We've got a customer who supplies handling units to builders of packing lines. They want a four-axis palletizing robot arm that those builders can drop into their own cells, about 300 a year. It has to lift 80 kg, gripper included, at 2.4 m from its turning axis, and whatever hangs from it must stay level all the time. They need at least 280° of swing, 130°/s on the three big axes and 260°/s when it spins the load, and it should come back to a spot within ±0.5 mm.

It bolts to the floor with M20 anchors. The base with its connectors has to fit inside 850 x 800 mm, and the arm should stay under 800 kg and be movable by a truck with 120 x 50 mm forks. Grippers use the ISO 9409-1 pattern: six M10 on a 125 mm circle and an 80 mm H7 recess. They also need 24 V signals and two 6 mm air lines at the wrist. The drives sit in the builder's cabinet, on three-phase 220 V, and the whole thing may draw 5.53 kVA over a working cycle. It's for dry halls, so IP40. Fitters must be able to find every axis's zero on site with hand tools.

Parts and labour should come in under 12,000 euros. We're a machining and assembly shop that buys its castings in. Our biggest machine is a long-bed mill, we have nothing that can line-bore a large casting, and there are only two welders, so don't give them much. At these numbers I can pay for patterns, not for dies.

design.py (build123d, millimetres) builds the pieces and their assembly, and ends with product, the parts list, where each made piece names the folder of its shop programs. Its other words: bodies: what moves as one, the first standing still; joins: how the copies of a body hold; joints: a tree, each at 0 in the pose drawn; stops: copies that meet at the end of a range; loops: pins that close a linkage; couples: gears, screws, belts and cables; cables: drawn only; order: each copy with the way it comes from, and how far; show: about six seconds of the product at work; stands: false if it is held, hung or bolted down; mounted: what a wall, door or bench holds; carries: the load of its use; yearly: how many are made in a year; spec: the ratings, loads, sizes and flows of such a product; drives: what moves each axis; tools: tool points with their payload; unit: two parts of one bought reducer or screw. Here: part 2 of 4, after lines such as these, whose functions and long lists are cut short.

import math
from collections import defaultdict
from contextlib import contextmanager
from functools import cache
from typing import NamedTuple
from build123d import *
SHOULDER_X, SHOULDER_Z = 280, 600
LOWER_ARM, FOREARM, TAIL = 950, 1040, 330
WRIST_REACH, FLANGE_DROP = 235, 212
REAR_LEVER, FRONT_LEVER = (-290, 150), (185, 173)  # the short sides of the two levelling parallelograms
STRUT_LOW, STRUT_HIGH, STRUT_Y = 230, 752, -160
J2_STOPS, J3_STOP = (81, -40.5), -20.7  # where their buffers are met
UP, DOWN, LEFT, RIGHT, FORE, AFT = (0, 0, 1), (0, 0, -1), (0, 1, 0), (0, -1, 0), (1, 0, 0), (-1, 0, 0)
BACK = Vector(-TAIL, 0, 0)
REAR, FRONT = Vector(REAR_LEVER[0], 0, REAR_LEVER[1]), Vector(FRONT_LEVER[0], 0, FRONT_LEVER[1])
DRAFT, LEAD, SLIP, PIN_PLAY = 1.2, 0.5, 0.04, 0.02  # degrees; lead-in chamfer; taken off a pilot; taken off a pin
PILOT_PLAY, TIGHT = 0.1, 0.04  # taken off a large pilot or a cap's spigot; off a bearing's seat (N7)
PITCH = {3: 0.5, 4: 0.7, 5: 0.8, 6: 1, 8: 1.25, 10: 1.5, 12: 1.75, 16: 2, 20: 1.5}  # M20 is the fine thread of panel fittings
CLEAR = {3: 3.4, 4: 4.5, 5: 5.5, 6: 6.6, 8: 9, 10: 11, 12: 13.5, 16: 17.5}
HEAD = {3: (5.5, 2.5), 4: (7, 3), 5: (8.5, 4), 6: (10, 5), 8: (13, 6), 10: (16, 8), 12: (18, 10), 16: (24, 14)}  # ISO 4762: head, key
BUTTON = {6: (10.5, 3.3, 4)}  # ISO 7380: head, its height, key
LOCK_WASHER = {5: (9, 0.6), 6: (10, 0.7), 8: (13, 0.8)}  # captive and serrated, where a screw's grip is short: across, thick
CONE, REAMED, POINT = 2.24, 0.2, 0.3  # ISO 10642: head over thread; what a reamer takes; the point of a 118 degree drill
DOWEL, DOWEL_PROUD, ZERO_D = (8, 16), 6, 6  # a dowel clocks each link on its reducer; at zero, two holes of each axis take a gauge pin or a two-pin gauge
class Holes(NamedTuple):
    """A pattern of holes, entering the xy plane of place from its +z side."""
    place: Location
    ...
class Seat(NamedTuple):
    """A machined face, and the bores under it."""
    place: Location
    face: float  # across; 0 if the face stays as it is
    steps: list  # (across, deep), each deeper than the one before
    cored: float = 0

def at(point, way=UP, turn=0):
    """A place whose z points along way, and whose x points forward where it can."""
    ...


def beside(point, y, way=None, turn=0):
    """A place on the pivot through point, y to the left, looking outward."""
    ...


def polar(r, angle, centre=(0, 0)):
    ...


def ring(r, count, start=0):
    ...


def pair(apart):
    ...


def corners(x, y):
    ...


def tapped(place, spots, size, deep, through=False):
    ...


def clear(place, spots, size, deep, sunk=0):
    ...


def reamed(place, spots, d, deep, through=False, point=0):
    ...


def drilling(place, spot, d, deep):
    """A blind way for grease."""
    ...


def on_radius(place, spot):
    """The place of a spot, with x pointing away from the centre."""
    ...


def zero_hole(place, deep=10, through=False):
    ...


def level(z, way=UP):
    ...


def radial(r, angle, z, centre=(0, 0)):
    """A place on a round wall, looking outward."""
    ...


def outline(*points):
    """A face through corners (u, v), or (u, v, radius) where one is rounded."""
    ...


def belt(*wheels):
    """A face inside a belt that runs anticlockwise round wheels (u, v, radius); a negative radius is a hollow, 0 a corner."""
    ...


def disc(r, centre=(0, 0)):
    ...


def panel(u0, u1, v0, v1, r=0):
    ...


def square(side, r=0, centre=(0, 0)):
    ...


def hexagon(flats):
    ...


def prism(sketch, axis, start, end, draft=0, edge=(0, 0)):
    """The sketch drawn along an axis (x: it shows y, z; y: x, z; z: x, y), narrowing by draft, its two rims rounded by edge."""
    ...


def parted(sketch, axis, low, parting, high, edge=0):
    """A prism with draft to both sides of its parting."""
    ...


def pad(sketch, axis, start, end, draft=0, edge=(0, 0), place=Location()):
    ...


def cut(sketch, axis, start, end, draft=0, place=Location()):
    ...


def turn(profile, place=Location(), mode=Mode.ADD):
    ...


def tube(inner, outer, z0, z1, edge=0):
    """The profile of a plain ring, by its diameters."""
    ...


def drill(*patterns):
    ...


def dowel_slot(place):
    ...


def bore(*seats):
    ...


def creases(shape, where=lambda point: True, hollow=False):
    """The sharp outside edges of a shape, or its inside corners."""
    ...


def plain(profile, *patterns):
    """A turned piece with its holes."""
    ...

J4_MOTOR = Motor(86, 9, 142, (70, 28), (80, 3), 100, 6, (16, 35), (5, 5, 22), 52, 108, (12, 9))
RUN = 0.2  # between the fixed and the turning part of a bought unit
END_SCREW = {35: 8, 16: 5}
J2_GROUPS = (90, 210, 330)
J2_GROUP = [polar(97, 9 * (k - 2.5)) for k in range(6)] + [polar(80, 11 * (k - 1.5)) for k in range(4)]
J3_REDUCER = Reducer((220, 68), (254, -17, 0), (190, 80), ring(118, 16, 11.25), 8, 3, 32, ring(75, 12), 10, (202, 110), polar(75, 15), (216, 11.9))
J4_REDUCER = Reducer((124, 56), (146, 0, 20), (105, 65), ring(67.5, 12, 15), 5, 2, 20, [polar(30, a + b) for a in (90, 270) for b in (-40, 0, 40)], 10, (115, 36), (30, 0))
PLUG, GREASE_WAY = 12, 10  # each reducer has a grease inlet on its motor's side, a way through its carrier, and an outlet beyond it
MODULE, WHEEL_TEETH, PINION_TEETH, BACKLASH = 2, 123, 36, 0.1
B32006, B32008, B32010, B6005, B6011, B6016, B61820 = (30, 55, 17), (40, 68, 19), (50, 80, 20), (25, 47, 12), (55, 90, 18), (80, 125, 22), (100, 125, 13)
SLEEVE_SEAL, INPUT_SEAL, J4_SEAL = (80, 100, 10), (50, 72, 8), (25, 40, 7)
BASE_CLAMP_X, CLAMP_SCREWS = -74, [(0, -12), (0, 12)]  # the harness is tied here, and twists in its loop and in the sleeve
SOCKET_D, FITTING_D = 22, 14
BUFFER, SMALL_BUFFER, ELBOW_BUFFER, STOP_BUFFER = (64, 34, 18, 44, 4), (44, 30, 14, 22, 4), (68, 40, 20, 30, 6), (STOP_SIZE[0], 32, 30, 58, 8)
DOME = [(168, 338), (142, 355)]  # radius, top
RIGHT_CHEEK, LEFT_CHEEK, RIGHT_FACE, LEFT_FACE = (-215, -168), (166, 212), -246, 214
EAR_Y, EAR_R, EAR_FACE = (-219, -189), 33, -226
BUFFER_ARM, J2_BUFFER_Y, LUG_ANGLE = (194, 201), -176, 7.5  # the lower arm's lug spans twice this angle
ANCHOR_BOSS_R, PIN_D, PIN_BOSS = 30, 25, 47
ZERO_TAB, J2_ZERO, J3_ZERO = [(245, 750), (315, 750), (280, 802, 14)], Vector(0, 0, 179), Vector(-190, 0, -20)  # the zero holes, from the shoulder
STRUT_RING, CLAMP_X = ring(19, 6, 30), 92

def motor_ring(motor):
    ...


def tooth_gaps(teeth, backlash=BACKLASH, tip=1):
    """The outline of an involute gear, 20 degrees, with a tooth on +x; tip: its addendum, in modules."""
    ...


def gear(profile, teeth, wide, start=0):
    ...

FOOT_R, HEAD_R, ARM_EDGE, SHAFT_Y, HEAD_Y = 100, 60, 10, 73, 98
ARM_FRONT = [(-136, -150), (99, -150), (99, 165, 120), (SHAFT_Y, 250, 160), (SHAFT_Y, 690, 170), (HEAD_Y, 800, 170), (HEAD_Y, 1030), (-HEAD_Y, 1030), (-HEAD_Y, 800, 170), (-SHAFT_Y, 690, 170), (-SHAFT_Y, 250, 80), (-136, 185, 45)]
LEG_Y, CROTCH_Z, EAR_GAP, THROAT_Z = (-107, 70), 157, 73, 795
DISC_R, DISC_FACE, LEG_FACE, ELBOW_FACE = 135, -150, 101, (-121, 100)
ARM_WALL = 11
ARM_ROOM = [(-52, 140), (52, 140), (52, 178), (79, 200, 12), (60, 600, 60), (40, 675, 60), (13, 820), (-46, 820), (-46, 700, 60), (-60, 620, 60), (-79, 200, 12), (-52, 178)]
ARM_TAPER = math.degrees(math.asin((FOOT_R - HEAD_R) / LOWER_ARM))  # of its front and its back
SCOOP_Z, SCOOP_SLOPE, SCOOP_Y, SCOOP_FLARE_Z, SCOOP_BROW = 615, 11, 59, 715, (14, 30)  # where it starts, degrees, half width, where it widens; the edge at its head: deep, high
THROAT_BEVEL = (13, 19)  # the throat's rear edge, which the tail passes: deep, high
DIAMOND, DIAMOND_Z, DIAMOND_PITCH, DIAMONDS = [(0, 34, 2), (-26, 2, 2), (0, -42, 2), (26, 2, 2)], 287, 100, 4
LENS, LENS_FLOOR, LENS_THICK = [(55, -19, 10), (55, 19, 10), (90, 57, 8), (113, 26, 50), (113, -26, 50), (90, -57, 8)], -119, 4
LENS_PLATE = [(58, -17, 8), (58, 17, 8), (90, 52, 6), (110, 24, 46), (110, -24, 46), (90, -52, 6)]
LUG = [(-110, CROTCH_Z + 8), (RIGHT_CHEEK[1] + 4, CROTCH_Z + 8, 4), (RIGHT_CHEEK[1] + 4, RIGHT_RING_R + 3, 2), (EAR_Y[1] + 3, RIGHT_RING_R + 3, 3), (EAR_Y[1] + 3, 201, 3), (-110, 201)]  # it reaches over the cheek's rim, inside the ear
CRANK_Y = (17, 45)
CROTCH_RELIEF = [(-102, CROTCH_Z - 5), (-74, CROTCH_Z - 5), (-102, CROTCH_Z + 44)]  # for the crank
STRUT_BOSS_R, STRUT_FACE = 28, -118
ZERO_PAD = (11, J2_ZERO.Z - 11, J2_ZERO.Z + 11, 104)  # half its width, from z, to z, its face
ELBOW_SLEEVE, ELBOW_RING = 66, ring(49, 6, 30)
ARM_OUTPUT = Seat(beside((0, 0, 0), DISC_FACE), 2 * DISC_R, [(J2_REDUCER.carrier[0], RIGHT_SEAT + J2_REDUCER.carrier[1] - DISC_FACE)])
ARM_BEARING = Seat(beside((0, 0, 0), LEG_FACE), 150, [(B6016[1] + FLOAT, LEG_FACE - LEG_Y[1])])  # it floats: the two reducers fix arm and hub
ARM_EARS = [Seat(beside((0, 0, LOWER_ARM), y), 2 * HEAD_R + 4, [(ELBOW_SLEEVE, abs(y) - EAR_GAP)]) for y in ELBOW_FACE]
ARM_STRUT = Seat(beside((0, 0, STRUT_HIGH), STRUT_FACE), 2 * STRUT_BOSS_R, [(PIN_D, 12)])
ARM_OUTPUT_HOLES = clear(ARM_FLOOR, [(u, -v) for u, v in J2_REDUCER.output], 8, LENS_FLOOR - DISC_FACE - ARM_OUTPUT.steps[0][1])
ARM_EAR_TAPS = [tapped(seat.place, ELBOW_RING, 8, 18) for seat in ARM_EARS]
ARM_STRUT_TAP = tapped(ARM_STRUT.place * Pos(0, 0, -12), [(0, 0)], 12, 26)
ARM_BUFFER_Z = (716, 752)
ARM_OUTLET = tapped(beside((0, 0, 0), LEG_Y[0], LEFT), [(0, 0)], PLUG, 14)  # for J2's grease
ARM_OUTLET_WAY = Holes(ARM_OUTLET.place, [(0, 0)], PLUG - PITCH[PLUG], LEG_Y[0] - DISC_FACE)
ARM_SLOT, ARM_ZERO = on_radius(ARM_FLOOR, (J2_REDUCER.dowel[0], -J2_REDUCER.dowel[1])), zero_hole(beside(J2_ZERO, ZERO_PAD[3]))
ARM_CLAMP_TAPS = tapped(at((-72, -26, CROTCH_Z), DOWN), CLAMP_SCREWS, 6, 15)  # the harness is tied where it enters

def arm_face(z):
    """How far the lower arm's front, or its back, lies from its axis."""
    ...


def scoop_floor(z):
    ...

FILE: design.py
# One buffer lies in the scoop, for the forearm as it folds, and one on the back, for its tail as the arms open
ARM_BUFFERS = [Pos(scoop_floor(ARM_BUFFER_Z[0]), 0, ARM_BUFFER_Z[0]) * Rot(0, -SCOOP_SLOPE, 0) * level(0, FORE), Pos(-arm_face(ARM_BUFFER_Z[1]), 0, ARM_BUFFER_Z[1]) * Rot(0, ARM_TAPER, 0) * level(0, AFT)]
ARM_BUFFER_TAPS = [tapped(place, pair(ELBOW_BUFFER[3]), 6, 14) for place in ARM_BUFFERS]


def scoop():
    """Its floor runs up to the throat, and its sides follow the ears."""
    (deep, high), low, top = SCOOP_BROW, SCOOP_Z - 10, THROAT_Z + 20
    side = outline((scoop_floor(low), low), (scoop_floor(THROAT_Z - high), THROAT_Z - high, 40), (scoop_floor(top) - deep * (top - THROAT_Z + high) / high, top), (FOOT_R, top), (FOOT_R, low))
    half = [(SCOOP_Y, low), (SCOOP_Y, SCOOP_FLARE_Z, 150), (EAR_GAP - 1, top)]
    return prism(side, "y", -HEAD_Y, HEAD_Y) & prism(outline(*half, *((-y, *rest) for y, *rest in half[::-1])), "x", FOOT_R - 20, 0, DRAFT)


def arm_room():
    """The core's share of the lower arm."""
    with BuildPart() as room:
        pad(outline(*ARM_ROOM), "y", ARM_WALL - SHAFT_Y, SHAFT_Y - ARM_WALL)
        fillet(creases(room.part, lambda p: abs(p.Y) > SHAFT_Y - ARM_WALL - 1 and CROTCH_Z < p.Z < THROAT_Z), 5)
    return room.part


@cache
def lower_arm_skin():
    side = prism(belt((0, 0, FOOT_R), (0, LOWER_ARM, HEAD_R)), "y", -200, 200)
    with BuildPart() as arm:
        for way in (1, -1):
            half = side & prism(outline(*ARM_FRONT), "x", 0, way * 2 * FOOT_R, DRAFT)
            add(half.fillet(ARM_EDGE, creases(half, lambda p: abs(p.X) > 1)))
    return arm.part


@cache
def lower_arm_casting():
    with BuildPart() as arm:
        add(lower_arm_skin())
        pad(disc(DISC_R), "y", LEG_Y[0], DISC_FACE, edge=(4, 0))
        pad(disc(ARM_BEARING.face / 2), "y", LEG_Y[1], LEG_FACE)
        for seat in ARM_EARS:
            pad(disc(seat.face / 2), "z", 0, -seat.steps[0][1], place=seat.place)
        pad(disc(STRUT_BOSS_R), "z", 0, -55, place=ARM_STRUT.place)
        add(parted(outline(*LUG), "x", -30, 0, 30) & prism(outline((0, 0), polar(250, 90 - LUG_ANGLE), polar(250, 90 + LUG_ANGLE)), "y", -200, 0))
        add(parted(panel(SHAFT_Y, ZERO_PAD[3], *ZERO_PAD[1:3], 2), "x", -ZERO_PAD[0], 0, ZERO_PAD[0]))
        # the two forks, and the scoop that the forearm folds into
        cut(panel(*LEG_Y, -2 * DISC_R, CROTCH_Z, 16), "x", -2 * DISC_R, 2 * DISC_R)
        cut(panel(-EAR_GAP, EAR_GAP, THROAT_Z, 2 * LOWER_ARM, 12), "x", -FOOT_R, FOOT_R)
        add(scoop(), mode=Mode.SUBTRACT)
        bevel = Pos(THROAT_BEVEL[0] - arm_face(THROAT_Z), 0, THROAT_Z) * Rot(0, -math.degrees(math.atan2(*THROAT_BEVEL[::-1])), 0)
        cut(panel(-SCOOP_Y, SCOOP_Y, 0, 30, 5), "x", -30, 10, place=bevel)
        cut(outline(*CROTCH_RELIEF), "y", CRANK_Y[0] - 4, CRANK_Y[1] + 4)
        add(arm_room(), mode=Mode.SUBTRACT)
        for k in range(DIAMONDS):
            cut(outline(*DIAMOND), "y", -2 * SHAFT_Y, 2 * SHAFT_Y, place=Pos(0, 0, DIAMOND_Z + k * DIAMOND_PITCH))
        for angle in J2_GROUPS:
            cut(outline(*LENS), "y", LEG_Y[0], LENS_FLOOR, place=Rot(0, -angle, 0))
    return arm.part


def make_lower_arm():
    with BuildPart() as arm:
        add(lower_arm_casting())
        bore(ARM_OUTPUT, ARM_BEARING, *ARM_EARS, ARM_STRUT)
        dowel_slot(ARM_SLOT)
        drill(ARM_OUTPUT_HOLES, *ARM_EAR_TAPS, ARM_STRUT_TAP, *ARM_BUFFER_TAPS, ARM_OUTLET_WAY, ARM_OUTLET, ARM_ZERO, ARM_CLAMP_TAPS)
    return arm.part


LENS_HOLES = clear(level(LENS_THICK), J2_GROUP, 8, LENS_THICK)


def make_screw_plate():
    with BuildPart() as plate:
        extrude(outline(*LENS_PLATE), LENS_THICK)
        drill(LENS_HOLES)
    return plate.part


# ---------------------------------------------------------------- pivots: caps, pins and rods
class Cap(NamedTuple):
    """A cap whose sleeve carries the pin and preloads the bearing's cone; z = 0 on its ear."""
    d: float
    thick: float
    sleeve: float
    long: float
    pin: float
    socket: float  # how deep the pin's bore is
    ring: list
    screw: int
    jacks: list = []  # tapped holes for pushing it off


FORK_GAP, FORK_FACE, EYE_Y = 26, 47, 23  # half widths at both ends of the drive rod
ELBOW_Y, NOSE_Y, WRIST_GAP, WRIST_FACE = 70, 57, 60, 82  # half widths of the forearm's bosses and the wrist's ears
GREASE_RING, SHIM = 0.3, 0.5  # between each cone and its cap; the shim is chosen for the preload
PACK, SHIM_D = GREASE_RING + SHIM, {10: 16, 30: 42, 40: 50, 50: 62}
ROD_CAP = Cap(88, 6, 42, FORK_FACE - EYE_Y + 1 - PACK, B32006[0], 21, ring(35, 6, 30), 8, ring(35, 2))
WRIST_CAP = Cap(80, 6, 42, WRIST_FACE - NOSE_Y + 1 - PACK, B32006[0], 20, ring(31, 4), 8, ring(31, 4, 45))
ELBOW_CAP = Cap(124, 14, ELBOW_SLEEVE, -ELBOW_FACE[0] - ELBOW_Y + 1 - PACK, B32010[0], 26, ELBOW_RING, 8, ring(49, 2))
JOURNAL = Cap(120, 8, ELBOW_SLEEVE, ELBOW_FACE[1] - ELBOW_Y + 1 - PACK, B32010[0], 26, ELBOW_RING, 8)
PIN_FLOAT = 0.3


def cap_profile(c, top=None):
    return [(0, c.socket - c.long), (c.pin / 2, c.socket - c.long), (c.pin / 2, -c.long, LEAD), ((c.sleeve - SLIP) / 2, -c.long, LEAD), ((c.sleeve - SLIP) / 2, 0),
            (c.d / 2, 0, LEAD), (c.d / 2, c.thick, 1), *(top or [(0, c.thick)])]


def cap_holes(c):
    return clear(level(c.thick), c.ring, c.screw, c.thick)


def cap_taps(c):
    """The grease hole and the jacking holes."""
    floor = c.thick + c.long - c.socket
    return tapped(level(c.thick), [(0, 0)], 6, min(floor, 12), floor <= 12), tapped(level(c.thick), c.jacks, 5, c.thick, True)


def pin_profile(c, half):
    """A pin that floats between the sockets of two such caps, whose cones' faces lie half from the middle."""
    end = half + PACK + c.socket - PIN_FLOAT
    return tube(0, c.pin - PIN_PLAY, -end, end, 1)


def grease_ways(pin):
    """From the plug in either cap along the pin, and out between its two bearings."""
    r, end = pin[2][:2]
    return [Holes(level(end), [(0, 0)], 6, end), Holes(level(-end, DOWN), [(0, 0)], 6, end), Holes(at((r, 0, 0), FORE), [(0, 0)], 3, r)]


ROD_PIN, WRIST_PIN, ELBOW_PIN = pin_profile(ROD_CAP, EYE_Y - 1), pin_profile(WRIST_CAP, NOSE_Y - 1), pin_profile(ELBOW_CAP, ELBOW_Y - 1)
ELBOW_CAP_WAY = Holes(level(ELBOW_CAP.thick), [(0, 0)], 5, ELBOW_CAP.thick + ELBOW_CAP.long - ELBOW_CAP.socket)
ELBOW_PIN_WAYS = [drilling(level(ELBOW_PIN[2][1]), (0, 0), GREASE_WAY, ELBOW_PIN[2][1] + 4), grease_ways(ELBOW_PIN)[2]._replace(d=6)]
LINK_Y, LINK_HUB_Y, LINK_WEB = 110, 158, 5  # the two ends of the link's hub, and the web between its cups
LINK_PLATE_Y, LINK_FACE, LINK_REAR_Y = (128, 150), 153, 186
LINK_CONES = (LINK_Y + 2, LINK_Y + 2 + 2 * B32008[2] + LINK_WEB)
STUB = [y - ELBOW_FACE[1] for y in (LINK_CONES[0] - GREASE_RING, LINK_CONES[1] - SHIM)]
ELBOW_JOURNAL = cap_profile(JOURNAL, [(25, JOURNAL.thick), (25, STUB[0]), ((B32008[0] - PIN_PLAY) / 2, STUB[0]), ((B32008[0] - PIN_PLAY) / 2, STUB[1], 1), (0, STUB[1])])
JOURNAL_HOLES = Holes(level(JOURNAL.thick), ELBOW_RING, CLEAR[8], JOURNAL.thick, "countersink", sink=(8 * CONE, 0))
JOURNAL_TAP = tapped(level(STUB[1]), [(0, 0)], 10, 22)
LINK_WASHER_HOLE = Holes(level(7), [(0, 0)], CLEAR[10], 7, "countersink", sink=(10 * CONE, 0))
LINK_WASHER = [*tube(CLEAR[10], 51, 0, 7, LEAD)[:3], (CLEAR[10] / 2, 7, (10 * CONE - CLEAR[10]) / 2)]
LINK_HUB_R, LINK_CAP_THICK, LINK_CAP_RING = 52, 12, ring(43, 6, 30)
LINK_CAP = [(0, 5.5), (29, 5.5), (29, -2), ((B32008[1] - PILOT_PLAY) / 2, -2, LEAD), ((B32008[1] - PILOT_PLAY) / 2, 0), (LINK_HUB_R, 0, LEAD), (LINK_HUB_R, LINK_CAP_THICK, 1), (0, LINK_CAP_THICK)]
LINK_CAP_HOLES, LINK_CAP_GREASE = clear(level(LINK_CAP_THICK), LINK_CAP_RING, 6, LINK_CAP_THICK, 6), tapped(level(LINK_CAP_THICK), [(0, 0)], 6, LINK_CAP_THICK - LINK_CAP[0][1], True)

# Each tube stands in a socket in the flat of its eye, with a land for the weld all round
DRIVE_EYE_R, DRIVE_FLAT, DRIVE_TUBE = 44, 37, (35, 4)
DRIVE_EYE_SEATS = [Seat(level(side * EYE_Y, way), 0, [(B32006[1] - TIGHT, B32006[2] + 1)]) for side, way in ((1, UP), (-1, DOWN))]
DRIVE_EYE = tube(B32006[1] - 7, 2 * DRIVE_EYE_R, -EYE_Y, EYE_Y, 1)
EYE_R, EYE_WIDE, EYE_LIP, EYE_FLAT, LEVEL_TUBE, EYE_RING = 34, 36, 7, 29, (26.9, 5), ring(28.7, 4, 45)
LEVEL_SPIGOT = 19  # a levelling tube ends in a thin spigot that backs the root, behind a 45 degree bevel that the weld fills
EYE_TIGHT, SOCKET_DEEP, SOCKET_PLAY = 0.015, 2, 0.3  # the ball bearings' seat is K7
DRIVE_SOCKET, LEVEL_SOCKET = (Seat(at((flat, 0, z), FORE), 0, [(across + SOCKET_PLAY, SOCKET_DEEP)]) for flat, z, across in ((DRIVE_FLAT, 0, DRIVE_TUBE[0]), (EYE_FLAT, EYE_WIDE / 2, LEVEL_SPIGOT)))
DRIVE_FOOT, LEVEL_FOOT = DRIVE_FLAT - SOCKET_DEEP, EYE_FLAT - SOCKET_DEEP
LEVEL_EYE = tube(B6005[1] - 6, 2 * EYE_R, 0, EYE_WIDE, LEAD)
LEVEL_EYE_SEAT = Seat(level(EYE_WIDE), 0, [(B6005[1] - EYE_TIGHT, EYE_WIDE - EYE_LIP)])
LEVEL_EYE_TAPS = tapped(level(EYE_WIDE), EYE_RING, 5, 12)
LEVEL_VENT = Holes(LEVEL_SOCKET.place, [(0, 0)], 3, 10)  # lets the tube breathe while it is welded
EYE_CAP_THICK, EYE_SPIGOT = 7, EYE_WIDE - EYE_LIP - 2 * B6005[2]
EYE_CAP = [(0, 5), (20, 5), (20, -EYE_SPIGOT), ((B6005[1] - PILOT_PLAY) / 2, -EYE_SPIGOT, 0.3), ((B6005[1] - PILOT_PLAY) / 2, 0), (EYE_R, 0, LEAD), (EYE_R, EYE_CAP_THICK, 1), (0, EYE_CAP_THICK)]
EYE_CAP_HOLES = clear(level(EYE_CAP_THICK), EYE_RING, 5, EYE_CAP_THICK)
EYE_GROOVE, EYE_GROOVE_Z = (49.5, 1.85), EYE_WIDE - EYE_SPIGOT  # across, wide: for a circlip DIN 472 47 x 1.75, right behind the bearings
CIRCLIP_THICK, CIRCLIP_BACK, CIRCLIP_LUG, CIRCLIP_HOLE, CIRCLIP_OFFSET = 1.75, 4.4, 6.4, 2.5, 1
CIRCLIP_ENDS = (14, 32)  # degrees from the middle of its gap to where each lug begins and ends
WASHER_D, WASHER_THICK, WASHER_RING = 32, 4, ring(6.8, 3, 90)
WASHER_HOLES = clear(level(WASHER_THICK), WASHER_RING, 5, WASHER_THICK)
COLLAR_D, SHORT_COLLAR, MAST_PIN_BOSS, NIP = 31.5, 9, 30, 0.3  # nip: a washer draws up before it meets its pin's end
LONG_COLLAR = LEFT_FACE + SHORT_COLLAR - EYE_SPIGOT + EYE_LIP - LINK_REAR_Y
STRUT_EYE = 22

def level_pin_profile(collar, boss=PIN_BOSS):
    r, end = (PIN_D - PIN_PLAY) / 2, collar + 2 * B6005[2] - NIP
    return [(0, NIP - boss), (r, NIP - boss, LEAD), (r, 0), (COLLAR_D / 2, 0), (COLLAR_D / 2, collar), (r, collar), (r, end, LEAD), (0, end)]


def level_pin_taps(collar, boss=PIN_BOSS):
    return [tapped(level(collar + 2 * B6005[2] - NIP), WASHER_RING, 5, 11), tapped(level(NIP - boss, DOWN), WASHER_RING, 5, 11)]


def make_level_pin(collar=SHORT_COLLAR, boss=PIN_BOSS):
    return plain(level_pin_profile(collar, boss), *level_pin_taps(collar, boss))


# The upper rod's rear eye hangs inside the link, on a pin whose flange is screwed to the front boss; z = 0 on that boss
EYE_GAP, LINK_PIN_SEAT, LINK_PIN_FLANGE, LINK_PIN_RING = 2, 30, (56, 7), 21
UPPER_ROD_Y = LINK_PLATE_Y[0] - EYE_GAP - EYE_WIDE / 2
LINK_PIN_SHOULDER = LINK_FACE - LINK_PLATE_Y[0] + EYE_GAP + EYE_SPIGOT
LINK_PIN_LONG = LINK_PIN_SHOULDER + 2 * B6005[2] - NIP
LINK_PIN = [(0, -LINK_PIN_LONG), ((PIN_D - PIN_PLAY) / 2, -LINK_PIN_LONG, LEAD), ((PIN_D - PIN_PLAY) / 2, -LINK_PIN_SHOULDER), ((LINK_PIN_SEAT - PIN_PLAY) / 2, -LINK_PIN_SHOULDER, LEAD), ((LINK_PIN_SEAT - PIN_PLAY) / 2, 0),
            (LINK_PIN_FLANGE[0] / 2, 0, LEAD), (LINK_PIN_FLANGE[0] / 2, LINK_PIN_FLANGE[1], 1), (0, LINK_PIN_FLANGE[1])]
LINK_PIN_HOLES = clear(level(LINK_PIN_FLANGE[1]), ring(LINK_PIN_RING, 4, 45), 6, LINK_PIN_FLANGE[1])
LINK_PIN_JACKS, LINK_PIN_TAPS = tapped(LINK_PIN_HOLES.place, ring(LINK_PIN_RING, 2), 5, LINK_PIN_FLANGE[1], True), tapped(level(-LINK_PIN_LONG, DOWN), WASHER_RING, 5, 11)

STRUT_PIN_LONG = STRUT_Y + STRUT_EYE / 2 - EAR_FACE
STRUT_PIN = [(0, -STRUT_PIN_LONG), ((PIN_D - PIN_PLAY) / 2, -STRUT_PIN_LONG, LEAD), ((PIN_D - PIN_PLAY) / 2, 0), (26, 0, LEAD), (26, 8, 1), (0, 8)]
STRUT_PIN_HOLES, STRUT_PIN_TAPS = clear(level(8), STRUT_RING, 4, 8, 4), tapped(level(-STRUT_PIN_LONG, DOWN), WASHER_RING, 5, 11)
STRUT_SPACER = tube(PIN_D, 34, 0, STRUT_Y - STRUT_EYE / 2 - EAR_Y[1], LEAD)
STUD_COLLAR = STRUT_FACE - STRUT_Y - STRUT_EYE / 2
STUD_END = STUD_COLLAR + STRUT_EYE
STRUT_STUD = [(CLEAR[12] / 2, -11), ((PIN_D - PIN_PLAY) / 2, -11, LEAD), ((PIN_D - PIN_PLAY) / 2, 0), (18, 0, LEAD), (18, STUD_COLLAR, LEAD), ((PIN_D - PIN_PLAY) / 2, STUD_COLLAR), ((PIN_D - PIN_PLAY) / 2, STUD_END, LEAD), (CLEAR[12] / 2, STUD_END)]
STUD_WASHER = [(CLEAR[12] / 2, 0), (18, 0, LEAD), (18, 12, 1), (10, 12), (10, 4), (CLEAR[12] / 2, 4)]


def make_rod_cap():
    return plain(cap_profile(ROD_CAP), cap_holes(ROD_CAP), *cap_taps(ROD_CAP))


def make_wrist_cap():
    return plain(cap_profile(WRIST_CAP), cap_holes(WRIST_CAP), *cap_taps(WRIST_CAP))


def make_elbow_cap():
    return plain(cap_profile(ELBOW_CAP), cap_holes(ELBOW_CAP), ELBOW_CAP_WAY, *cap_taps(ELBOW_CAP))


def make_rod_pin():
    return plain(ROD_PIN, *grease_ways(ROD_PIN))


def make_wrist_pin():
    return plain(WRIST_PIN, *grease_ways(WRIST_PIN))


def make_elbow_pin():
    return plain(ELBOW_PIN, *ELBOW_PIN_WAYS)


def make_elbow_journal():
    return plain(ELBOW_JOURNAL, JOURNAL_HOLES, JOURNAL_TAP)


def make_link_washer():
    return plain(LINK_WASHER)


def make_link_cap():
    return plain(LINK_CAP, LINK_CAP_HOLES, LINK_CAP_GREASE)


def make_eye_cap():
    return plain(EYE_CAP, EYE_CAP_HOLES)


def make_pin_washer():
    return plain(tube(0, WASHER_D, 0, WASHER_THICK), WASHER_HOLES)


def make_long_level_pin():
    return make_level_pin(LONG_COLLAR)


def make_mast_pin():
    return make_level_pin(SHORT_COLLAR, MAST_PIN_BOSS)


def make_link_pin():
    return plain(LINK_PIN, LINK_PIN_HOLES, LINK_PIN_JACKS, LINK_PIN_TAPS)


def make_strut_pin():
    return plain(STRUT_PIN, STRUT_PIN_HOLES, STRUT_PIN_TAPS)


def make_strut_spacer():
    return plain(STRUT_SPACER)


def make_strut_stud():
    return plain(STRUT_STUD)


def make_strut_washer():
    return plain(STUD_WASHER)


def make_drive_eye():
    with BuildPart() as eye:
        turn(DRIVE_EYE)
        cut(panel(DRIVE_FLAT, 2 * DRIVE_EYE_R, -DRIVE_EYE_R, DRIVE_EYE_R), "z", -EYE_Y, EYE_Y)
        bore(*DRIVE_EYE_SEATS, DRIVE_SOCKET)
    return eye.part


def make_level_eye():
    with BuildPart() as eye:
        turn(LEVEL_EYE)
        cut(panel(EYE_FLAT, 2 * EYE_R, -EYE_R, EYE_R), "z", 0, EYE_WIDE)
        bore(LEVEL_EYE_SEAT, LEVEL_SOCKET)
        turn(tube(0, EYE_GROOVE[0], 0, EYE_GROOVE[1]), level(EYE_GROOVE_Z), Mode.SUBTRACT)
        drill(LEVEL_EYE_TAPS, LEVEL_VENT)
    return eye.part


def make_circlip():
    """As it sits in its groove."""
    r = EYE_GROOVE[0] / 2
    gap, lugs = (outline((0, 0), polar(2 * r, -angle), polar(2 * r, angle)) for angle in CIRCLIP_ENDS)
    with BuildPart() as circlip:
        with BuildSketch():
            Circle(r)
            add(disc(r - CIRCLIP_BACK + CIRCLIP_OFFSET, (CIRCLIP_OFFSET, 0)).cut(lugs), mode=Mode.SUBTRACT)
            Circle(r - CIRCLIP_LUG, mode=Mode.SUBTRACT)
            add(gap, mode=Mode.SUBTRACT)
            with Locations(*(polar(r - CIRCLIP_LUG / 2, side * sum(CIRCLIP_ENDS) / 2) for side in (1, -1))):
                Circle(CIRCLIP_HOLE / 2, mode=Mode.SUBTRACT)
        extrude(amount=CIRCLIP_THICK)
    return circlip.part


TUBES = {"drive": (DRIVE_TUBE, LOWER_ARM - 2 * DRIVE_FOOT), "rear": (LEVEL_TUBE, LOWER_ARM - 2 * LEVEL_FOOT), "upper": (LEVEL_TUBE, FOREARM - 2 * LEVEL_FOOT)}


def make_drive_tube():
    (d, wall), long = TUBES["drive"]
    return plain(tube(d - 2 * wall, d, 0, long))


def make_level_tube(which):
    (d, wall), long = TUBES[which]
    end = [(d / 2 - wall, 0), (LEVEL_SPIGOT / 2, 0), (LEVEL_SPIGOT / 2, SOCKET_DEEP), (d / 2, SOCKET_DEEP + (d - LEVEL_SPIGOT) / 2)]
    return plain(end + [(r, long - z) for r, z in reversed(end)])


def make_rear_tube():
    return make_level_tube("rear")


def make_upper_tube():
    return make_level_tube("upper")


# ---------------------------------------------------------------- J3 hub and crank (origin on J2)
J3_OUTPUT_Y = LEFT_FACE - J3_REDUCER.carrier[1]
HUB_R, HUB_THICK, HUB_BEARING_Y = 105, 24, LEG_Y[1] + 4  # its journal in the lower arm's leg
CRANK_HUB, CRANK_NECK, CRANK_SUNK = (52, 50), 46, 9
# An involute spline carries J3's torque into the crank, which a pilot centres and a washer clamps against the bearing
SPLINE_TEETH, SPLINE_Y, SPLINE_PLAY, HUB_PILOT, HUB_RELIEF = 36, (CRANK_Y[0] + CRANK_SUNK, 49), 0.02, 78, (66, 16)  # the relief for the hob: across, long
SPLINE_R, SPLINE_BORE = MODULE * (SPLINE_TEETH / 2 + 1), MODULE * (SPLINE_TEETH - 1.75)
HUB_SEAT, HUB_NECK, HUB_LONG = B6016[0] + TIGHT / 2, J3_OUTPUT_Y - SPLINE_Y[1], J3_OUTPUT_Y - SPLINE_Y[0] - NIP
HUB_SHOULDER = J3_OUTPUT_Y - HUB_BEARING_Y - B6016[2]
HUB = [(0, 0), (J3_REDUCER.carrier[0] / 2, 0), (J3_REDUCER.carrier[0] / 2, -4, LEAD), (HUB_R, -4, 1), (HUB_R, HUB_THICK, 2), (45, HUB_THICK), (45, HUB_SHOULDER), (HUB_SEAT / 2, HUB_SHOULDER),
       (HUB_SEAT / 2, HUB_SHOULDER + B6016[2] - NIP, LEAD), ((HUB_PILOT - PIN_PLAY) / 2, HUB_SHOULDER + B6016[2] - NIP), ((HUB_PILOT - PIN_PLAY) / 2, HUB_NECK - HUB_RELIEF[1], LEAD),
       (SPLINE_R, HUB_NECK - HUB_RELIEF[1]), (SPLINE_R, HUB_LONG, 1), (0, HUB_LONG)]
CRANK_RING, CRANK_WASHER_D, CRANK_WASHER_THICK = ring(27, 10), 86, 12
CRANK_WASHER = tube(28, CRANK_WASHER_D, 0, CRANK_WASHER_THICK, LEAD)
CRANK_WASHER_HOLES = clear(level(CRANK_WASHER_THICK), CRANK_RING, 6, CRANK_WASHER_THICK, 6)
HUB_HOLES = [clear(level(HUB_THICK), J3_REDUCER.output, 10, HUB_THICK, 9), tapped(level(HUB_LONG), CRANK_RING, 6, 16)]
HUB_SLOT = on_radius(level(0), J3_REDUCER.dowel) * level(0, DOWN)
HUB_OUTLET_WAY, HUB_OUTLET = Holes(level(HUB_LONG), [(0, 0)], PLUG - PITCH[PLUG], HUB_LONG), tapped(level(HUB_LONG), [(0, 0)], PLUG, 14)  # for J3's grease
TOE_X, TOE_HALF, TOE_R = -82, 17, 6  # the toe's buffer lands flat on the dome, behind the cable sleeve
CRANK_BUFFER = Rot(0, -J3_STOP, 0) * at((TOE_X - SHOULDER_X, 0, DOME[1][1] + SMALL_BUFFER[2] - SHOULDER_Z), DOWN, 90)
TOE = sorted((p.X, p.Z, TOE_R) for p in ((CRANK_BUFFER * Pos(0, side * TOE_HALF, -TOE_R)).position for side in (-1, 1)))
CRANK_ARM = [(0, 0, 46), (-190, 188, -200), (-TAIL + 80, -34, 28), (-150, -52, 40)]  # bowed, to clear the lower arm's crotch as the arms fold
CRANK_FORK = [(-TAIL, 0, 46), *TOE, (-TAIL + 20, -72, -20), (-TAIL + 80, -38, 18), (-TAIL + 82, -12, 14)]
CRANK_SLOT = [(-TAIL + 110, 70), (-TAIL - 120, 70), (-TAIL - 120, -40), (-TAIL - 17, -54, 6), (-TAIL, -120), (-TAIL + 45, -120), (-TAIL + 54, -14, 20), (-TAIL + 110, 22)]
CRANK_INNER = Seat(beside((0, 0, 0), CRANK_Y[0], RIGHT), 0, [(CRANK_WASHER_D + 2, CRANK_SUNK)])
CRANK_SOCKET = Seat(beside((0, 0, 0), HUB_BEARING_Y), 2 * CRANK_NECK, [(HUB_PILOT, HUB_BEARING_Y - SPLINE_Y[1]), (SPLINE_BORE, HUB_BEARING_Y - SPLINE_Y[0] + 2)])


def ear_seats(point, face, gap, cap):
    seats = [Seat(beside(point, side * face), cap.d, [(cap.sleeve, face - gap)]) for side in (-1, 1)]
    return seats, [tapped(seat.place, cap.ring, cap.screw, face - gap, True) if face - gap < 22 else tapped(seat.place, cap.ring, cap.screw, 16) for seat in seats]


CRANK_EARS, CRANK_EAR_TAPS = ear_seats(BACK, FORK_FACE, FORK_GAP, ROD_CAP)
CRANK_BUFFER_TAPS, CRANK_ZERO = tapped(CRANK_BUFFER, pair(SMALL_BUFFER[3]), 6, 14), zero_hole(beside(J3_ZERO, CRANK_Y[1] - 1), 12)


def spline_room():
    """The outline that the broach leaves in the crank."""
    return tooth_gaps(SPLINE_TEETH, BACKLASH - SPLINE_PLAY, 1.2)


def make_j3_hub():
    with BuildPart() as hub:
        gear(HUB, SPLINE_TEETH, HUB_LONG - HUB_NECK, HUB_NECK)
        turn(tube(HUB_RELIEF[0], HUB_PILOT, HUB_NECK - HUB_RELIEF[1], HUB_NECK), mode=Mode.SUBTRACT)
        dowel_slot(HUB_SLOT)
        drill(*HUB_HOLES, HUB_OUTLET_WAY, HUB_OUTLET)
    return hub.part


def make_crank_washer():
    return plain(CRANK_WASHER, CRANK_WASHER_HOLES)


@cache
def crank_casting():
    with BuildPart() as crank:
        pad(belt(*CRANK_FORK), "y", -CRANK_Y[1], CRANK_Y[1], edge=(3, 3))
        pad(belt(*CRANK_ARM), "y", CRANK_Y[0] + 1, CRANK_Y[1] - 1, edge=(4, 4))
        pad(disc(CRANK_HUB[0]), "y", CRANK_Y[0], CRANK_HUB[1], edge=(3, 4))
        pad(disc(CRANK_NECK), "y", CRANK_HUB[1], HUB_BEARING_Y)
        pad(outline((-TAIL + 85, -36), (-TAIL + 85, CRANK_Y[0] + 5), (-TAIL + 200, CRANK_Y[0] + 5)), "z", -54, -26, edge=(3, 3))
        pad(disc(ROD_CAP.d / 2 - 2, (-TAIL, 0)), "y", -FORK_FACE, FORK_FACE)
        cut(outline(*CRANK_SLOT), "y", -FORK_GAP, FORK_GAP)
    return crank.part


def make_crank():
    with BuildPart() as crank:
        add(crank_casting())
        bore(CRANK_INNER, CRANK_SOCKET, *CRANK_EARS)
        cut(spline_room(), "y", *SPLINE_Y)
        drill(*CRANK_EAR_TAPS, CRANK_BUFFER_TAPS, CRANK_ZERO)
    return crank.part


# ---------------------------------------------------------------- forearm (origin on the elbow)
TAIL_R, NOSE_R, FOREARM_EDGE, FOREARM_WALL = 46, 50, 6, 9
FOREARM_SIDE = [(-TAIL, 0, TAIL_R), (-195, -220, -200), (0, 12, 76), (235, -424, -400), (FOREARM, 0, NOSE_R), (160, -767, 900), (50, -252, 378), (-360, 346, -300)]
FOREARM_PLAN = [(-400, 45), (-230, 45, 500), (-80, 54, 500), (330, 54, 3000), (1100, 43)]  # x, half width
FOREARM_ROOM = [(-225, -10, 8), (-140, -12, 150), (-58, -38, 6), (-58, 30, 20), (58, 30, 20), (50, -42, 6), (200, -12, 300), (988, -38, 10), (988, 44, 10), (200, 123, 800), (-10, 114, 300), (-225, 58, 8)]
ELBOW_BOSS_R, NOSE_BOSS_R = 56, 47
TAIL_LIP = -TAIL + 112  # the slot's wall is raked toward here, to clear the drive tube as the arms fold
TAIL_SLOT = [(-TAIL - 70, -90), (TAIL_LIP, -90), (TAIL_LIP, -30), (-TAIL + 70, 0, 30), (-TAIL + 70, 90), (-TAIL - 70, 90)]
BELLY_HOLE = (58, 108, 19)  # from x, to x, half width of the cables' way in
SIDE_HOLE_AT, SIDE_HOLE, SIDE_RIM = (888, 6), (40, 32), 6
TOP_PADS, TOP_PAD = [(130, 133), (390, 118)], (46, 20)
# A slit rubber liner in each of the two openings grips the wrist's five lines
WRIST_LINES, LINER_RING, LINER_THICK, LINER_GRIP, SLIT = (8, 7, 7, 6, 6), ring(9, 5), 10, 0.5, 0.6
BELLY_LINER, SIDE_LINER = at((sum(BELLY_HOLE[:2]) / 2, 0, -46)), beside((SIDE_HOLE_AT[0], 0, SIDE_HOLE_AT[1]), -39)

FOREARM_ELBOW = [Seat(beside((0, 0, 0), side * ELBOW_Y), 2 * ELBOW_BOSS_R, [(B32010[1] - TIGHT, B32010[2] + 1), (B32010[1] - 10, ELBOW_Y + 1)]) for side in (-1, 1)]
FOREARM_NOSE = [Seat(beside((FOREARM, 0, 0), side * NOSE_Y), 2 * NOSE_BOSS_R, [(B32006[1] - TIGHT, B32006[2] + 1), (B32006[1] - 7, NOSE_Y + 1)]) for side in (-1, 1)]
FOREARM_EARS, FOREARM_EAR_TAPS = ear_seats(BACK, FORK_FACE, FORK_GAP, ROD_CAP)


def forearm_plan(wall=0):
    return outline(*[(x, wall - y, *r) for x, y, *r in FOREARM_PLAN], *[(x, y - wall, *r) for x, y, *r in FOREARM_PLAN[::-1]])


def side_hole(rim=0):
    return panel(-SIDE_HOLE[0] / 2 - rim, SIDE_HOLE[0] / 2 + rim, -SIDE_HOLE[1] / 2 - rim, SIDE_HOLE[1] / 2 + rim, 3 + rim / 2).moved(Pos(*SIDE_HOLE_AT))


@cache
def forearm_room():
    with BuildPart() as room:
        pad(outline(*FOREARM_ROOM), "y", -ELBOW_Y, ELBOW_Y)
        add(prism(forearm_plan(FOREARM_WALL), "z", -200, 200), mode=Mode.INTERSECT)
        fillet(creases(room.part), 4)
        add(prism(disc(ELBOW_BOSS_R - 2), "y", -ELBOW_Y, ELBOW_Y), mode=Mode.SUBTRACT)
    return room.part


@cache
def forearm_skin():
    with BuildPart() as arm:
        add(parted(belt(*FOREARM_SIDE), "y", -ELBOW_Y, 0, ELBOW_Y))
        add(prism(forearm_plan(), "z", -200, 200), mode=Mode.INTERSECT)
        fillet(creases(arm.part), FOREARM_EDGE)
        add(parted(disc(ELBOW_BOSS_R), "y", -ELBOW_Y, 0, ELBOW_Y))
        add(parted(disc(NOSE_BOSS_R, (FOREARM, 0)), "y", -NOSE_Y, 0, NOSE_Y))
        pad(disc(ROD_CAP.d / 2 - 2, (-TAIL, 0)), "y", -FORK_FACE, FORK_FACE)
        pad(side_hole(SIDE_RIM), "y", -39, -50, DRAFT)
        for x, z in TOP_PADS:
            add(parted(panel(x - TOP_PAD[0] / 2, x + TOP_PAD[0] / 2, z - 8, z + 3, 2), "y", -TOP_PAD[1] / 2, 0, TOP_PAD[1] / 2))
    return arm.part


@cache
def forearm_casting():
    with BuildPart() as arm:
        add(forearm_skin())
        add(forearm_room(), mode=Mode.SUBTRACT)
        cut(outline(*TAIL_SLOT), "y", -FORK_GAP, FORK_GAP)
        cut(panel(*BELLY_HOLE[:2], -BELLY_HOLE[2], BELLY_HOLE[2], 5), "z", -90, 0)
        cut(side_hole(), "y", 0, -ELBOW_Y)
    return arm.part


def make_forearm():
    with BuildPart() as arm:
        add(forearm_casting())
        bore(*FOREARM_ELBOW, *FOREARM_NOSE, *FOREARM_EARS)
        drill(*FOREARM_EAR_TAPS)
    return arm.part


def make_liner(long, wide, r):
    with BuildPart() as liner:
        with BuildSketch():
            RectangleRounded(long, wide, r)
            for d, spot in zip(WRIST_LINES, LINER_RING):
                with Locations(Location(spot, math.degrees(math.atan2(spot[1], spot[0])))):
                    Circle((d - LINER_GRIP) / 2, mode=Mode.SUBTRACT)
                    Rectangle(long, SLIT, align=(Align.MIN, Align.CENTER), mode=Mode.SUBTRACT)
        extrude(amount=LINER_THICK)
    return liner.part


def make_side_liner():
    return make_liner(*SIDE_HOLE, 3)


def make_belly_liner():
    return make_liner(BELLY_HOLE[1] - BELLY_HOLE[0], 2 * BELLY_HOLE[2], 5)


# ---------------------------------------------------------------- three-cornered link (origin on the elbow)
LINK_FRONT_R, LINK_REAR_R, LINK_EDGE, LINK_PARTING = 32, 26, 3, sum(LINK_PLATE_Y) / 2
LINK_PLATE = [(34, -36, 8), (109, 93, 300), (199, 149, 8), (199, 196, 8), (-40, 211, 1700), (-300, 166, 8), (-300, 130, 8), (-128, 46, 650), (-27, -36, 8)]
LINK_WINDOW = [(-77, 31, 40), (0, 75, 64), (44, 50, 14), (150, 167, 12), (-40, 181, 1300), (-264, 142, 8)]
LINK_HUB = [Seat(beside((0, 0, 0), LINK_Y, RIGHT), 2 * LINK_HUB_R, [(B32008[1] - TIGHT, LINK_CONES[0] + B32008[2] - LINK_Y)]),
            Seat(beside((0, 0, 0), LINK_HUB_Y), 2 * LINK_HUB_R, [(B32008[1] - TIGHT, LINK_HUB_Y - LINK_CONES[1] + B32008[2]), (B32008[1] - 8, LINK_HUB_Y - LINK_Y)])]
LINK_FRONT = Seat(beside(FRONT, LINK_FACE), 2 * LINK_FRONT_R, [(LINK_PIN_SEAT, LINK_FACE - LINK_PLATE_Y[0])])
LINK_REAR = Seat(beside(REAR, LINK_REAR_Y), 2 * LINK_REAR_R - 2, [(PIN_D, PIN_BOSS)])
LINK_RECESS = Seat(beside(REAR, LINK_PLATE_Y[0], RIGHT), 0, [(WASHER_D + 4, LINK_REAR_Y - PIN_BOSS - LINK_PLATE_Y[0])])
LINK_TAPS = [tapped(LINK_HUB[1].place, LINK_CAP_RING, 6, 14), tapped(LINK_FRONT.place, LINK_PIN_HOLES.spots, 6, 15)]


@cache
def link_casting():
    inner, outer = LINK_PLATE_Y
    with BuildPart() as link:
        add(parted(outline(*LINK_PLATE), "y", inner, LINK_PARTING, outer))
        for y in LINK_PLATE_Y:
            cut(outline(*LINK_WINDOW), "y", y, 2 * LINK_PARTING - y, DRAFT)
        fillet(creases(link.part), LINK_EDGE)
        add(parted(disc(LINK_HUB_R + 1), "y", LINK_Y, LINK_PARTING, LINK_HUB_Y))
        add(parted(disc(LINK_FRONT_R, FRONT_LEVER), "y", inner, LINK_PARTING, LINK_FACE))
        add(parted(disc(LINK_REAR_R, REAR_LEVER), "y", inner, LINK_PARTING, LINK_REAR_Y))
    return link.part


def make_elbow_link():
    with BuildPart() as link:
        add(link_casting())
        bore(*LINK_HUB, LINK_FRONT, LINK_REAR, LINK_RECESS)
        drill(*LINK_TAPS)
    return link.part


# ---------------------------------------------------------------- wrist (origin on its pivot)
WRIST_Y, WRIST_EAR_R, TRAY_Z, TRAY_FLOOR, BOSS_Z, J4_SEAT_Z = 80, 46, (-125, -70), -97, -140, -122
J4_MOTOR_Z, J4_AT = -94, (WRIST_REACH, 0)
TRAY_SIDE = [(0, 0, WRIST_EAR_R), (150, TRAY_Z[0] + 40, 40), (340, TRAY_Z[0], 0), (340, TRAY_Z[1], 0), (195, TRAY_Z[1] + 165, -165)]
TRAY_POCKET = [(-60, 100), (-60, -120), (52, -120), (52, -66, 3), (125, TRAY_FLOOR, 30), (340, TRAY_FLOOR), (340, 100)]
MAST = [(2, 2, 40), (120, -80, 5), (284, -80, 5), (600, 170, -365), (*FRONT_LEVER, 47)]
MAST_WINDOW = [(72, 62, 14), (112, 104, 12), (196, 88, 12), (200, -48, 14), (168, -56, 20), (80, -8, 20)]
MAST_Y, MAST_BOSS, MAST_FACE = (58, 78), (55, 34), UPPER_ROD_Y - EYE_WIDE / 2 + EYE_LIP - SHORT_COLLAR
WRIST_LUG = [(140, 102, 3), (177, 102, 3), (177, 132, 3), (140, 132, 3)]
BRACKET_AT, BRACKET_SCREWS = (136, -WRIST_Y, -100), [(0, -10), (0, 10)]

WRIST_EARS, WRIST_EAR_TAPS = ear_seats((0, 0, 0), WRIST_FACE, WRIST_GAP, WRIST_CAP)
WRIST_PIN_SEAT = Seat(beside(FRONT, MAST_FACE), 50, [(PIN_D, MAST_PIN_BOSS)])
WRIST_PIN_BACK = Seat(beside(FRONT, MAST_BOSS[0], RIGHT), 0, [(WASHER_D + 6, MAST_FACE - MAST_PIN_BOSS - MAST_BOSS[0])])
WRIST_REDUCER = Seat(at((*J4_AT, BOSS_Z), DOWN), 2 * WRIST_Y - 2, [(J4_REDUCER.flange[0], J4_SEAT_Z - BOSS_Z)])
WRIST_RELIEF = Seat(at((*J4_AT, J4_SEAT_Z), DOWN), 0, [(J4_REDUCER.carrier[0] + 3, 3)])  # behind the turning carrier
WRIST_MOTOR = Seat(at((*J4_AT, J4_MOTOR_Z)), 0, [(J4_MOTOR.pilot[0], 4), (J4_SEAL[1], 8 + J4_SEAL[2]), (J4_SEAL[0] + 7, J4_MOTOR_Z - J4_SEAT_Z)])
WRIST_REDUCER_TAPS = tapped(at((*J4_AT, J4_SEAT_Z), DOWN), J4_REDUCER.circle, 5, 13)
WRIST_MOTOR_TAPS = tapped(WRIST_MOTOR.place, motor_ring(J4_MOTOR), 6, 14)
WRIST_BUFFER = at((WRIST_LUG[0][0], 28, 117), AFT)
WRIST_GREASE = tapped(at((WRIST_REACH + WRIST_Y, 0, -113), FORE), [(0, 0)], 8, 11)
WRIST_SIDE_HOLES = [tapped(WRIST_BUFFER, pair(SMALL_BUFFER[3]), 6, 14), tapped(at(BRACKET_AT, RIGHT), BRACKET_SCREWS, 5, 12), WRIST_GREASE, Holes(WRIST_GREASE.place, [(0, 0)], 6, WRIST_Y - 12),
                    zero_hole(radial(WRIST_REDUCER.face / 2, 0, BOSS_Z + 8, J4_AT), 7, True)]


def tray_plan(r, side):
    return outline((-70, -side), (WRIST_REACH + r, -side, side - 0.5), (WRIST_REACH + r, side, side - 0.5), (-70, side))


@cache
def wrist_casting():
    with BuildPart() as wrist:
        pad(belt(*TRAY_SIDE), "y", -100, 100)
        add(prism(tray_plan(WRIST_Y, WRIST_Y), "z", -200, 200), mode=Mode.INTERSECT)
        fillet(creases(wrist.part), 4)
        add(prism(outline(*TRAY_POCKET), "y", -100, 100) & prism(tray_plan(WRIST_GAP + 6, WRIST_GAP), "z", -200, 200), mode=Mode.SUBTRACT)
        add(prism(belt(*MAST), "y", MAST_Y[0] + 3, MAST_Y[1], edge=(4, 4)).cut(prism(outline(*MAST_WINDOW), "y", 0, 100)) & prism(tray_plan(WRIST_Y - 1, WRIST_Y - 1), "z", -200, 300))
        pad(disc(MAST_BOSS[1], FRONT_LEVER), "y", MAST_BOSS[0], MAST_Y[1] + 8, edge=(3, 3))
        pad(disc(WRIST_PIN_SEAT.face / 2, FRONT_LEVER), "y", MAST_Y[1], MAST_FACE)
        pad(outline(*WRIST_LUG), "y", 4, MAST_Y[1] - 5, edge=(3, 0))
        for seat in WRIST_EARS:
            pad(disc(seat.face / 2), "z", 0, -8, place=seat.place)
        pad(disc(WRIST_REDUCER.face / 2, J4_AT), "z", BOSS_Z, TRAY_Z[0] + 8)
        pad(square(J4_MOTOR.frame + 2, 10, J4_AT), "z", TRAY_FLOOR, J4_MOTOR_Z)
    return wrist.part


def make_wrist_frame():
    with BuildPart() as wrist:
        add(wrist_casting())
        bore(*WRIST_EARS, WRIST_PIN_SEAT, WRIST_PIN_BACK, WRIST_REDUCER, WRIST_RELIEF, WRIST_MOTOR)
        drill(*WRIST_EAR_TAPS, WRIST_REDUCER_TAPS, WRIST_MOTOR_TAPS, *WRIST_SIDE_HOLES)
    return wrist.part


# the tool flange, with the reducer's drain plug in its middle; z = 0 on the tool's face: the 80 H7 recess, the 160 h8 rim, and six M10 and a dowel on the 125 circle, of ISO 9409-1-125-6-M10
DRUM_D, DRUM_HIGH, TOOL_CIRCLE, TOOL_RECESS, TOOL_RIM = 147, 68, 125, (80, 6), (160, 10)  # recess and rim: across, deep or high
DRUM_FLOOR, DRUM_BORE = FLANGE_DROP + J4_SEAT_Z - J4_REDUCER.carrier[1], 137  # the cup round the reducer
DRUM = [(0, TOOL_RECESS[1]), (TOOL_RECESS[0] / 2, TOOL_RECESS[1]), (TOOL_RECESS[0] / 2, 0, LEAD), (TOOL_RIM[0] / 2, 0, 1), (TOOL_RIM[0] / 2, TOOL_RIM[1], 1), (DRUM_D / 2, TOOL_RIM[1]), (DRUM_D / 2, DRUM_HIGH, 1), (DRUM_BORE / 2, DRUM_HIGH, 1), (DRUM_BORE / 2, DRUM_FLOOR + 4), (J4_REDUCER.carrier[0] / 2, DRUM_FLOOR + 4, LEAD),
        (J4_REDUCER.carrier[0] / 2, DRUM_FLOOR), (0, DRUM_FLOOR)]
DRUM_RECESS, DRUM_WEB = level(TOOL_RECESS[1], DOWN), DRUM_FLOOR - TOOL_RECESS[1]
DRUM_HOLES = [clear(DRUM_RECESS, J4_REDUCER.output, 10, DRUM_WEB, 10.5), tapped(level(0, DOWN), ring(TOOL_CIRCLE / 2, 6), 10, 17), tapped(DRUM_RECESS, [(0, 0)], PLUG, DRUM_WEB, True),
              reamed(level(0, DOWN), [polar(TOOL_CIRCLE / 2, 30)], 10, 12)]  # the tool's dowel hole
DRUM_SLOT = on_radius(level(DRUM_FLOOR), J4_REDUCER.dowel)
DRUM_ZERO = zero_hole(radial(DRUM_D / 2, 0, DRUM_HIGH - 10), 6, True)


def make_tool_flange():
    with BuildPart() as flange:
        turn(DRUM)
        dowel_slot(DRUM_SLOT)
        drill(*DRUM_HOLES, DRUM_ZERO)
    return flange.part

# ---------------------------------------------------------------- bent brackets: a foot on z = 0 toward -x, a wall rising at x = 0
class Bracket(NamedTuple):
    thick: float
    foot: float
    high: float
    wide: float
    screws: Holes
    wall_holes: list  # (y, z, across)


WRIST_BRACKET = Bracket(2.5, 34, 66, 58, clear(at((-22, 0, 2.5)), BRACKET_SCREWS, 5, 2.5), [(11, 48, SOCKET_D), (14, 20, FITTING_D), (-14, 20, FITTING_D)])
CABLE_BRACKET = Bracket(2.5, 38, 48, 62, clear(at((-26, 0, 2.5)), CLAMP_SCREWS, 6, 2.5), [(y, 32, 8) for y in (-20, 0, 20)])


def make_bracket(b):
    with BuildPart() as bracket:
        pad(outline((-b.foot, 0), (0, 0, 2 * b.thick), (0, b.high), (-b.thick, b.high), (-b.thick, b.thick, b.thick), (-b.foot, b.thick)), "y", -b.wide / 2, b.wide / 2)
        drill(b.screws, *(Holes(at((0, y, z), FORE), [(0, 0)], d, b.thick) for y, z, d in b.wall_holes))
    return bracket.part


def make_wrist_bracket():
    return make_bracket(WRIST_BRACKET)


def make_cable_bracket():
    return make_bracket(CABLE_BRACKET)


# ---------------------------------------------------------------- bought parts
BOUGHT = {}
PANEL_PITCH, TIE_WIRE, STRAP_R, TIE_R = 1, 1.5, 33, 16
STRUT_D, STRUT_ROD, STRUT_PISTON, STRUT_TUBE, STRUT_STROKE = 52, 30, 42, (28, 378), 270
STRUT_FLOOR, STRUT_RESERVE = 42, 10  # from the eye's middle to the bore's end; the stroke that is left with the lower arm upright


def threads(*patterns):
    """The tapped holes of a bought unit."""
    return [{"male": False, "d": h.d, "pitch": PITCH[h.d], "from": list((h.place * Pos(*s)).position), "to": list((h.place * Pos(*s, -h.deep)).position)} for h in patterns for s in h.spots]


def fine_thread(male, d, z0, z1):
    return [{"male": male, "d": d, "pitch": PANEL_PITCH, "from": [0, 0, z0], "to": [0, 0, z1]}]


@cache
def make_screw(size, long):
    with BuildPart() as screw:
        turn([(0, -long), (size / 2, -long, 0.5), (size / 2, 0), (HEAD[size][0] / 2, 0), (HEAD[size][0] / 2, size, size / 10), (0, size)])
        cut(hexagon(HEAD[size][1]), "z", size, 0.45 * size)
    return screw.part


def make_sems_screw(size, long):
    """z = 0 under its washer."""
    across, thick = LOCK_WASHER[size]
    with BuildPart() as screw:
        add(make_screw(size, long).moved(Pos(0, 0, thick)))
        turn(tube(0, across, 0, thick, thick / 4))
    return screw.part


@cache
def make_countersunk_screw(size, long):
    with BuildPart() as screw:
        turn([(0, -long), (size / 2, -long, 0.5), (size / 2, size * (1 - CONE) / 2), (size * CONE / 2, 0), (0, 0)])
        cut(hexagon(0.6 * size), "z", 0, -0.45 * size)
    return screw.part


def make_button_screw(size, long):
    across, high, key = BUTTON[size]
    with BuildPart() as screw:
        turn([(0, -long), (size / 2, -long, 0.5), (size / 2, 0), (across / 2, 0), (across / 2, 0.2 * high), (0.4 * across, 0.7 * high), (0.27 * across, high), (0, high)])
        cut(hexagon(key), "z", high, 0.35 * high)
    return screw.part


@cache
def make_set_screw(size, long):
    with BuildPart() as screw:
        turn([(0, -long), (size / 2, -long, 0.6), (size / 2, 0), (0, 0)])
        cut(hexagon(size / 2), "z", 0, -0.4 * long)
    return screw.part


def make_o_ring(groove, cord):
    with BuildPart() as seal:
        Torus((groove + cord) / 2, cord / 2)
    return seal.part


def make_race(size, outer, tapered=False):
    """One ring of a bearing, standing on z = 0; a tapered one has its cone's wide end on top."""
    inside, outside, wide = size
    middle, lean = inside / 2 + 0.16 * (outside - inside), 0.08 * (outside - inside) * tapered
    low, high, play = middle, middle + lean, SLIP if tapered else RUN
    if outer:
        return plain([(low + play, 0), (outside / 2, 0, 0.6), (outside / 2, wide, 0.6), (high + play, wide)])
    return plain([(inside / 2, 0, 0.6), (low, 0), (high, wide), (inside / 2, wide, 0.6)])


def make_ball_race(size, outer):
    inside, outside, wide = size
    r, ridge, play = inside / 2 + 0.16 * (outside - inside), 0.15 * (outside - inside), RUN * outer
    track = [(r + play, 0), (r + play, wide / 4 - play), (r + ridge + play, wide / 4 - play), (r + ridge + play, 0.75 * wide + play), (r + play, 0.75 * wide + play), (r + play, wide)]
    seat = (outside if outer else inside) / 2
    return plain([*track, (seat, wide, 0.6), (seat, 0, 0.6)])


def make_grease_ring(size):
    """Clamped on the cone, and dished clear of the cup."""
    inner, step, outer = size[0] / 2 + 0.05, SHIM_D[size[0]] / 2, size[1] / 2 - 0.25
    return plain([(inner, 0), (step - 0.5, 0), (step - 0.2, GREASE_RING / 2), (outer, GREASE_RING / 2), (outer, 1.5 * GREASE_RING), (step + 0.5, 1.5 * GREASE_RING), (step + 0.2, GREASE_RING), (inner, GREASE_RING)])


def make_shim(d):
    return plain(tube(d + 0.1, SHIM_D[d] - 0.1, 0, SHIM))


def make_sealing_washer(d):
    return plain(tube(d + 0.2, SEALING_WASHER[d], 0, 1))


def make_dowel():
    return plain(tube(0, DOWEL[0], 0, DOWEL[1], LEAD))


def make_seal(size):
    inside, outside, wide = size
    return plain([(inside / 2, 1), (inside / 2 + 2, 1), (inside / 2 + 2, wide - 2), (outside / 2 - 2, wide - 2), (outside / 2 - 2, 0), (outside / 2, 0), (outside / 2, wide), (inside / 2, wide)])


def motor_rooms(m):
    # rotor, brake and encoder, each across, from z, to z
    return (0.55 * m.frame, m.flange + 12, 0.76 * m.length), (0.66 * m.frame, 0.8 * m.length, m.length - 8), (0.6 * m.cap[0], m.length + 2, m.length + 0.7 * m.cap[1])


def motor_sockets(m):
    """The mouths of the power and brake socket and of the encoder's."""
    return [at((m.sockets, 0, z), FORE) for z in (m.power_z, m.length + m.cap[1] / 2)]


def motor_holes(m):
    return clear(level(m.flange), motor_ring(m), m.screw, m.flange)


def make_motor(m):
    half = m.frame / 2
    flute = m.circle / math.sqrt(8) - HEAD[m.screw][0] / 2 - 1.5
    with BuildPart() as motor:
        pad(outline(*[p for i, j in corners(1, 1) for p in [(i * half, j * 0.88 * half), (i * 0.88 * half, j * half)][::i * j]]), "z", 0, m.flange)
        pad(outline(*[p for i, j in corners(1, 1) for p in [(i * (half - 1), j * flute), (i * flute, j * flute, 0.05 * m.frame), (i * flute, j * (half - 1))][::i * j]]), "z", m.flange, m.length)
        turn([(0, m.length), (m.cap[0] / 2, m.length), (m.cap[0] / 2, m.length + m.cap[1], m.cap[1] / 5), (0, m.length + m.cap[1])])
        turn(tube(0, m.pilot[0] - SLIP, -m.pilot[1], 0))
        for socket, plug in zip(motor_sockets(m), m.plugs):
            pad(square(1.6 * plug, 2), "z", -0.6 * plug, -m.sockets / 2, place=socket)
            pad(disc(0.65 * plug), "z", 0, -0.6 * plug, place=socket)
            add(prism(plug_outline(plug), "z", 0, -plug / 2).moved(socket), mode=Mode.SUBTRACT)
        for across, z0, z1 in (*motor_rooms(m), (m.shaft[0] + 2 * RUN, -m.pilot[1], m.length + 4)):
            turn(tube(0, across, z0, z1), mode=Mode.SUBTRACT)
        drill(motor_holes(m))
    return motor.part


def plug_outline(d):
    return disc(d / 2) & panel(-d, d, -d, 0.42 * d)


def make_plug(d):
    with BuildPart() as plug:
        pad(plug_outline(d), "z", -d / 2, 0)
        turn([(0, 0), (0.6 * d, 0), (0.6 * d, 0.35 * d, 0.1 * d), (0, 0.35 * d)])
    return plug.part


def key_place(m):
    """Under the key, on the shaft's +x side."""
    return at((m.shaft[0] / 2 - 0.6 * m.key[1], 0, 6 + m.key[2] / 2 - m.shaft[1]), FORE)


def make_key(m, less=0):
    with BuildPart() as key:
        with BuildSketch():
            SlotOverall(m.key[2], m.key[0] - less, rotation=90)
        extrude(amount=m.key[1])
    return key.part


def shaft_tap(m):
    return tapped(level(-m.shaft[1], DOWN), [(0, 0)], END_SCREW[m.shaft[0]], 2.6 * END_SCREW[m.shaft[0]])
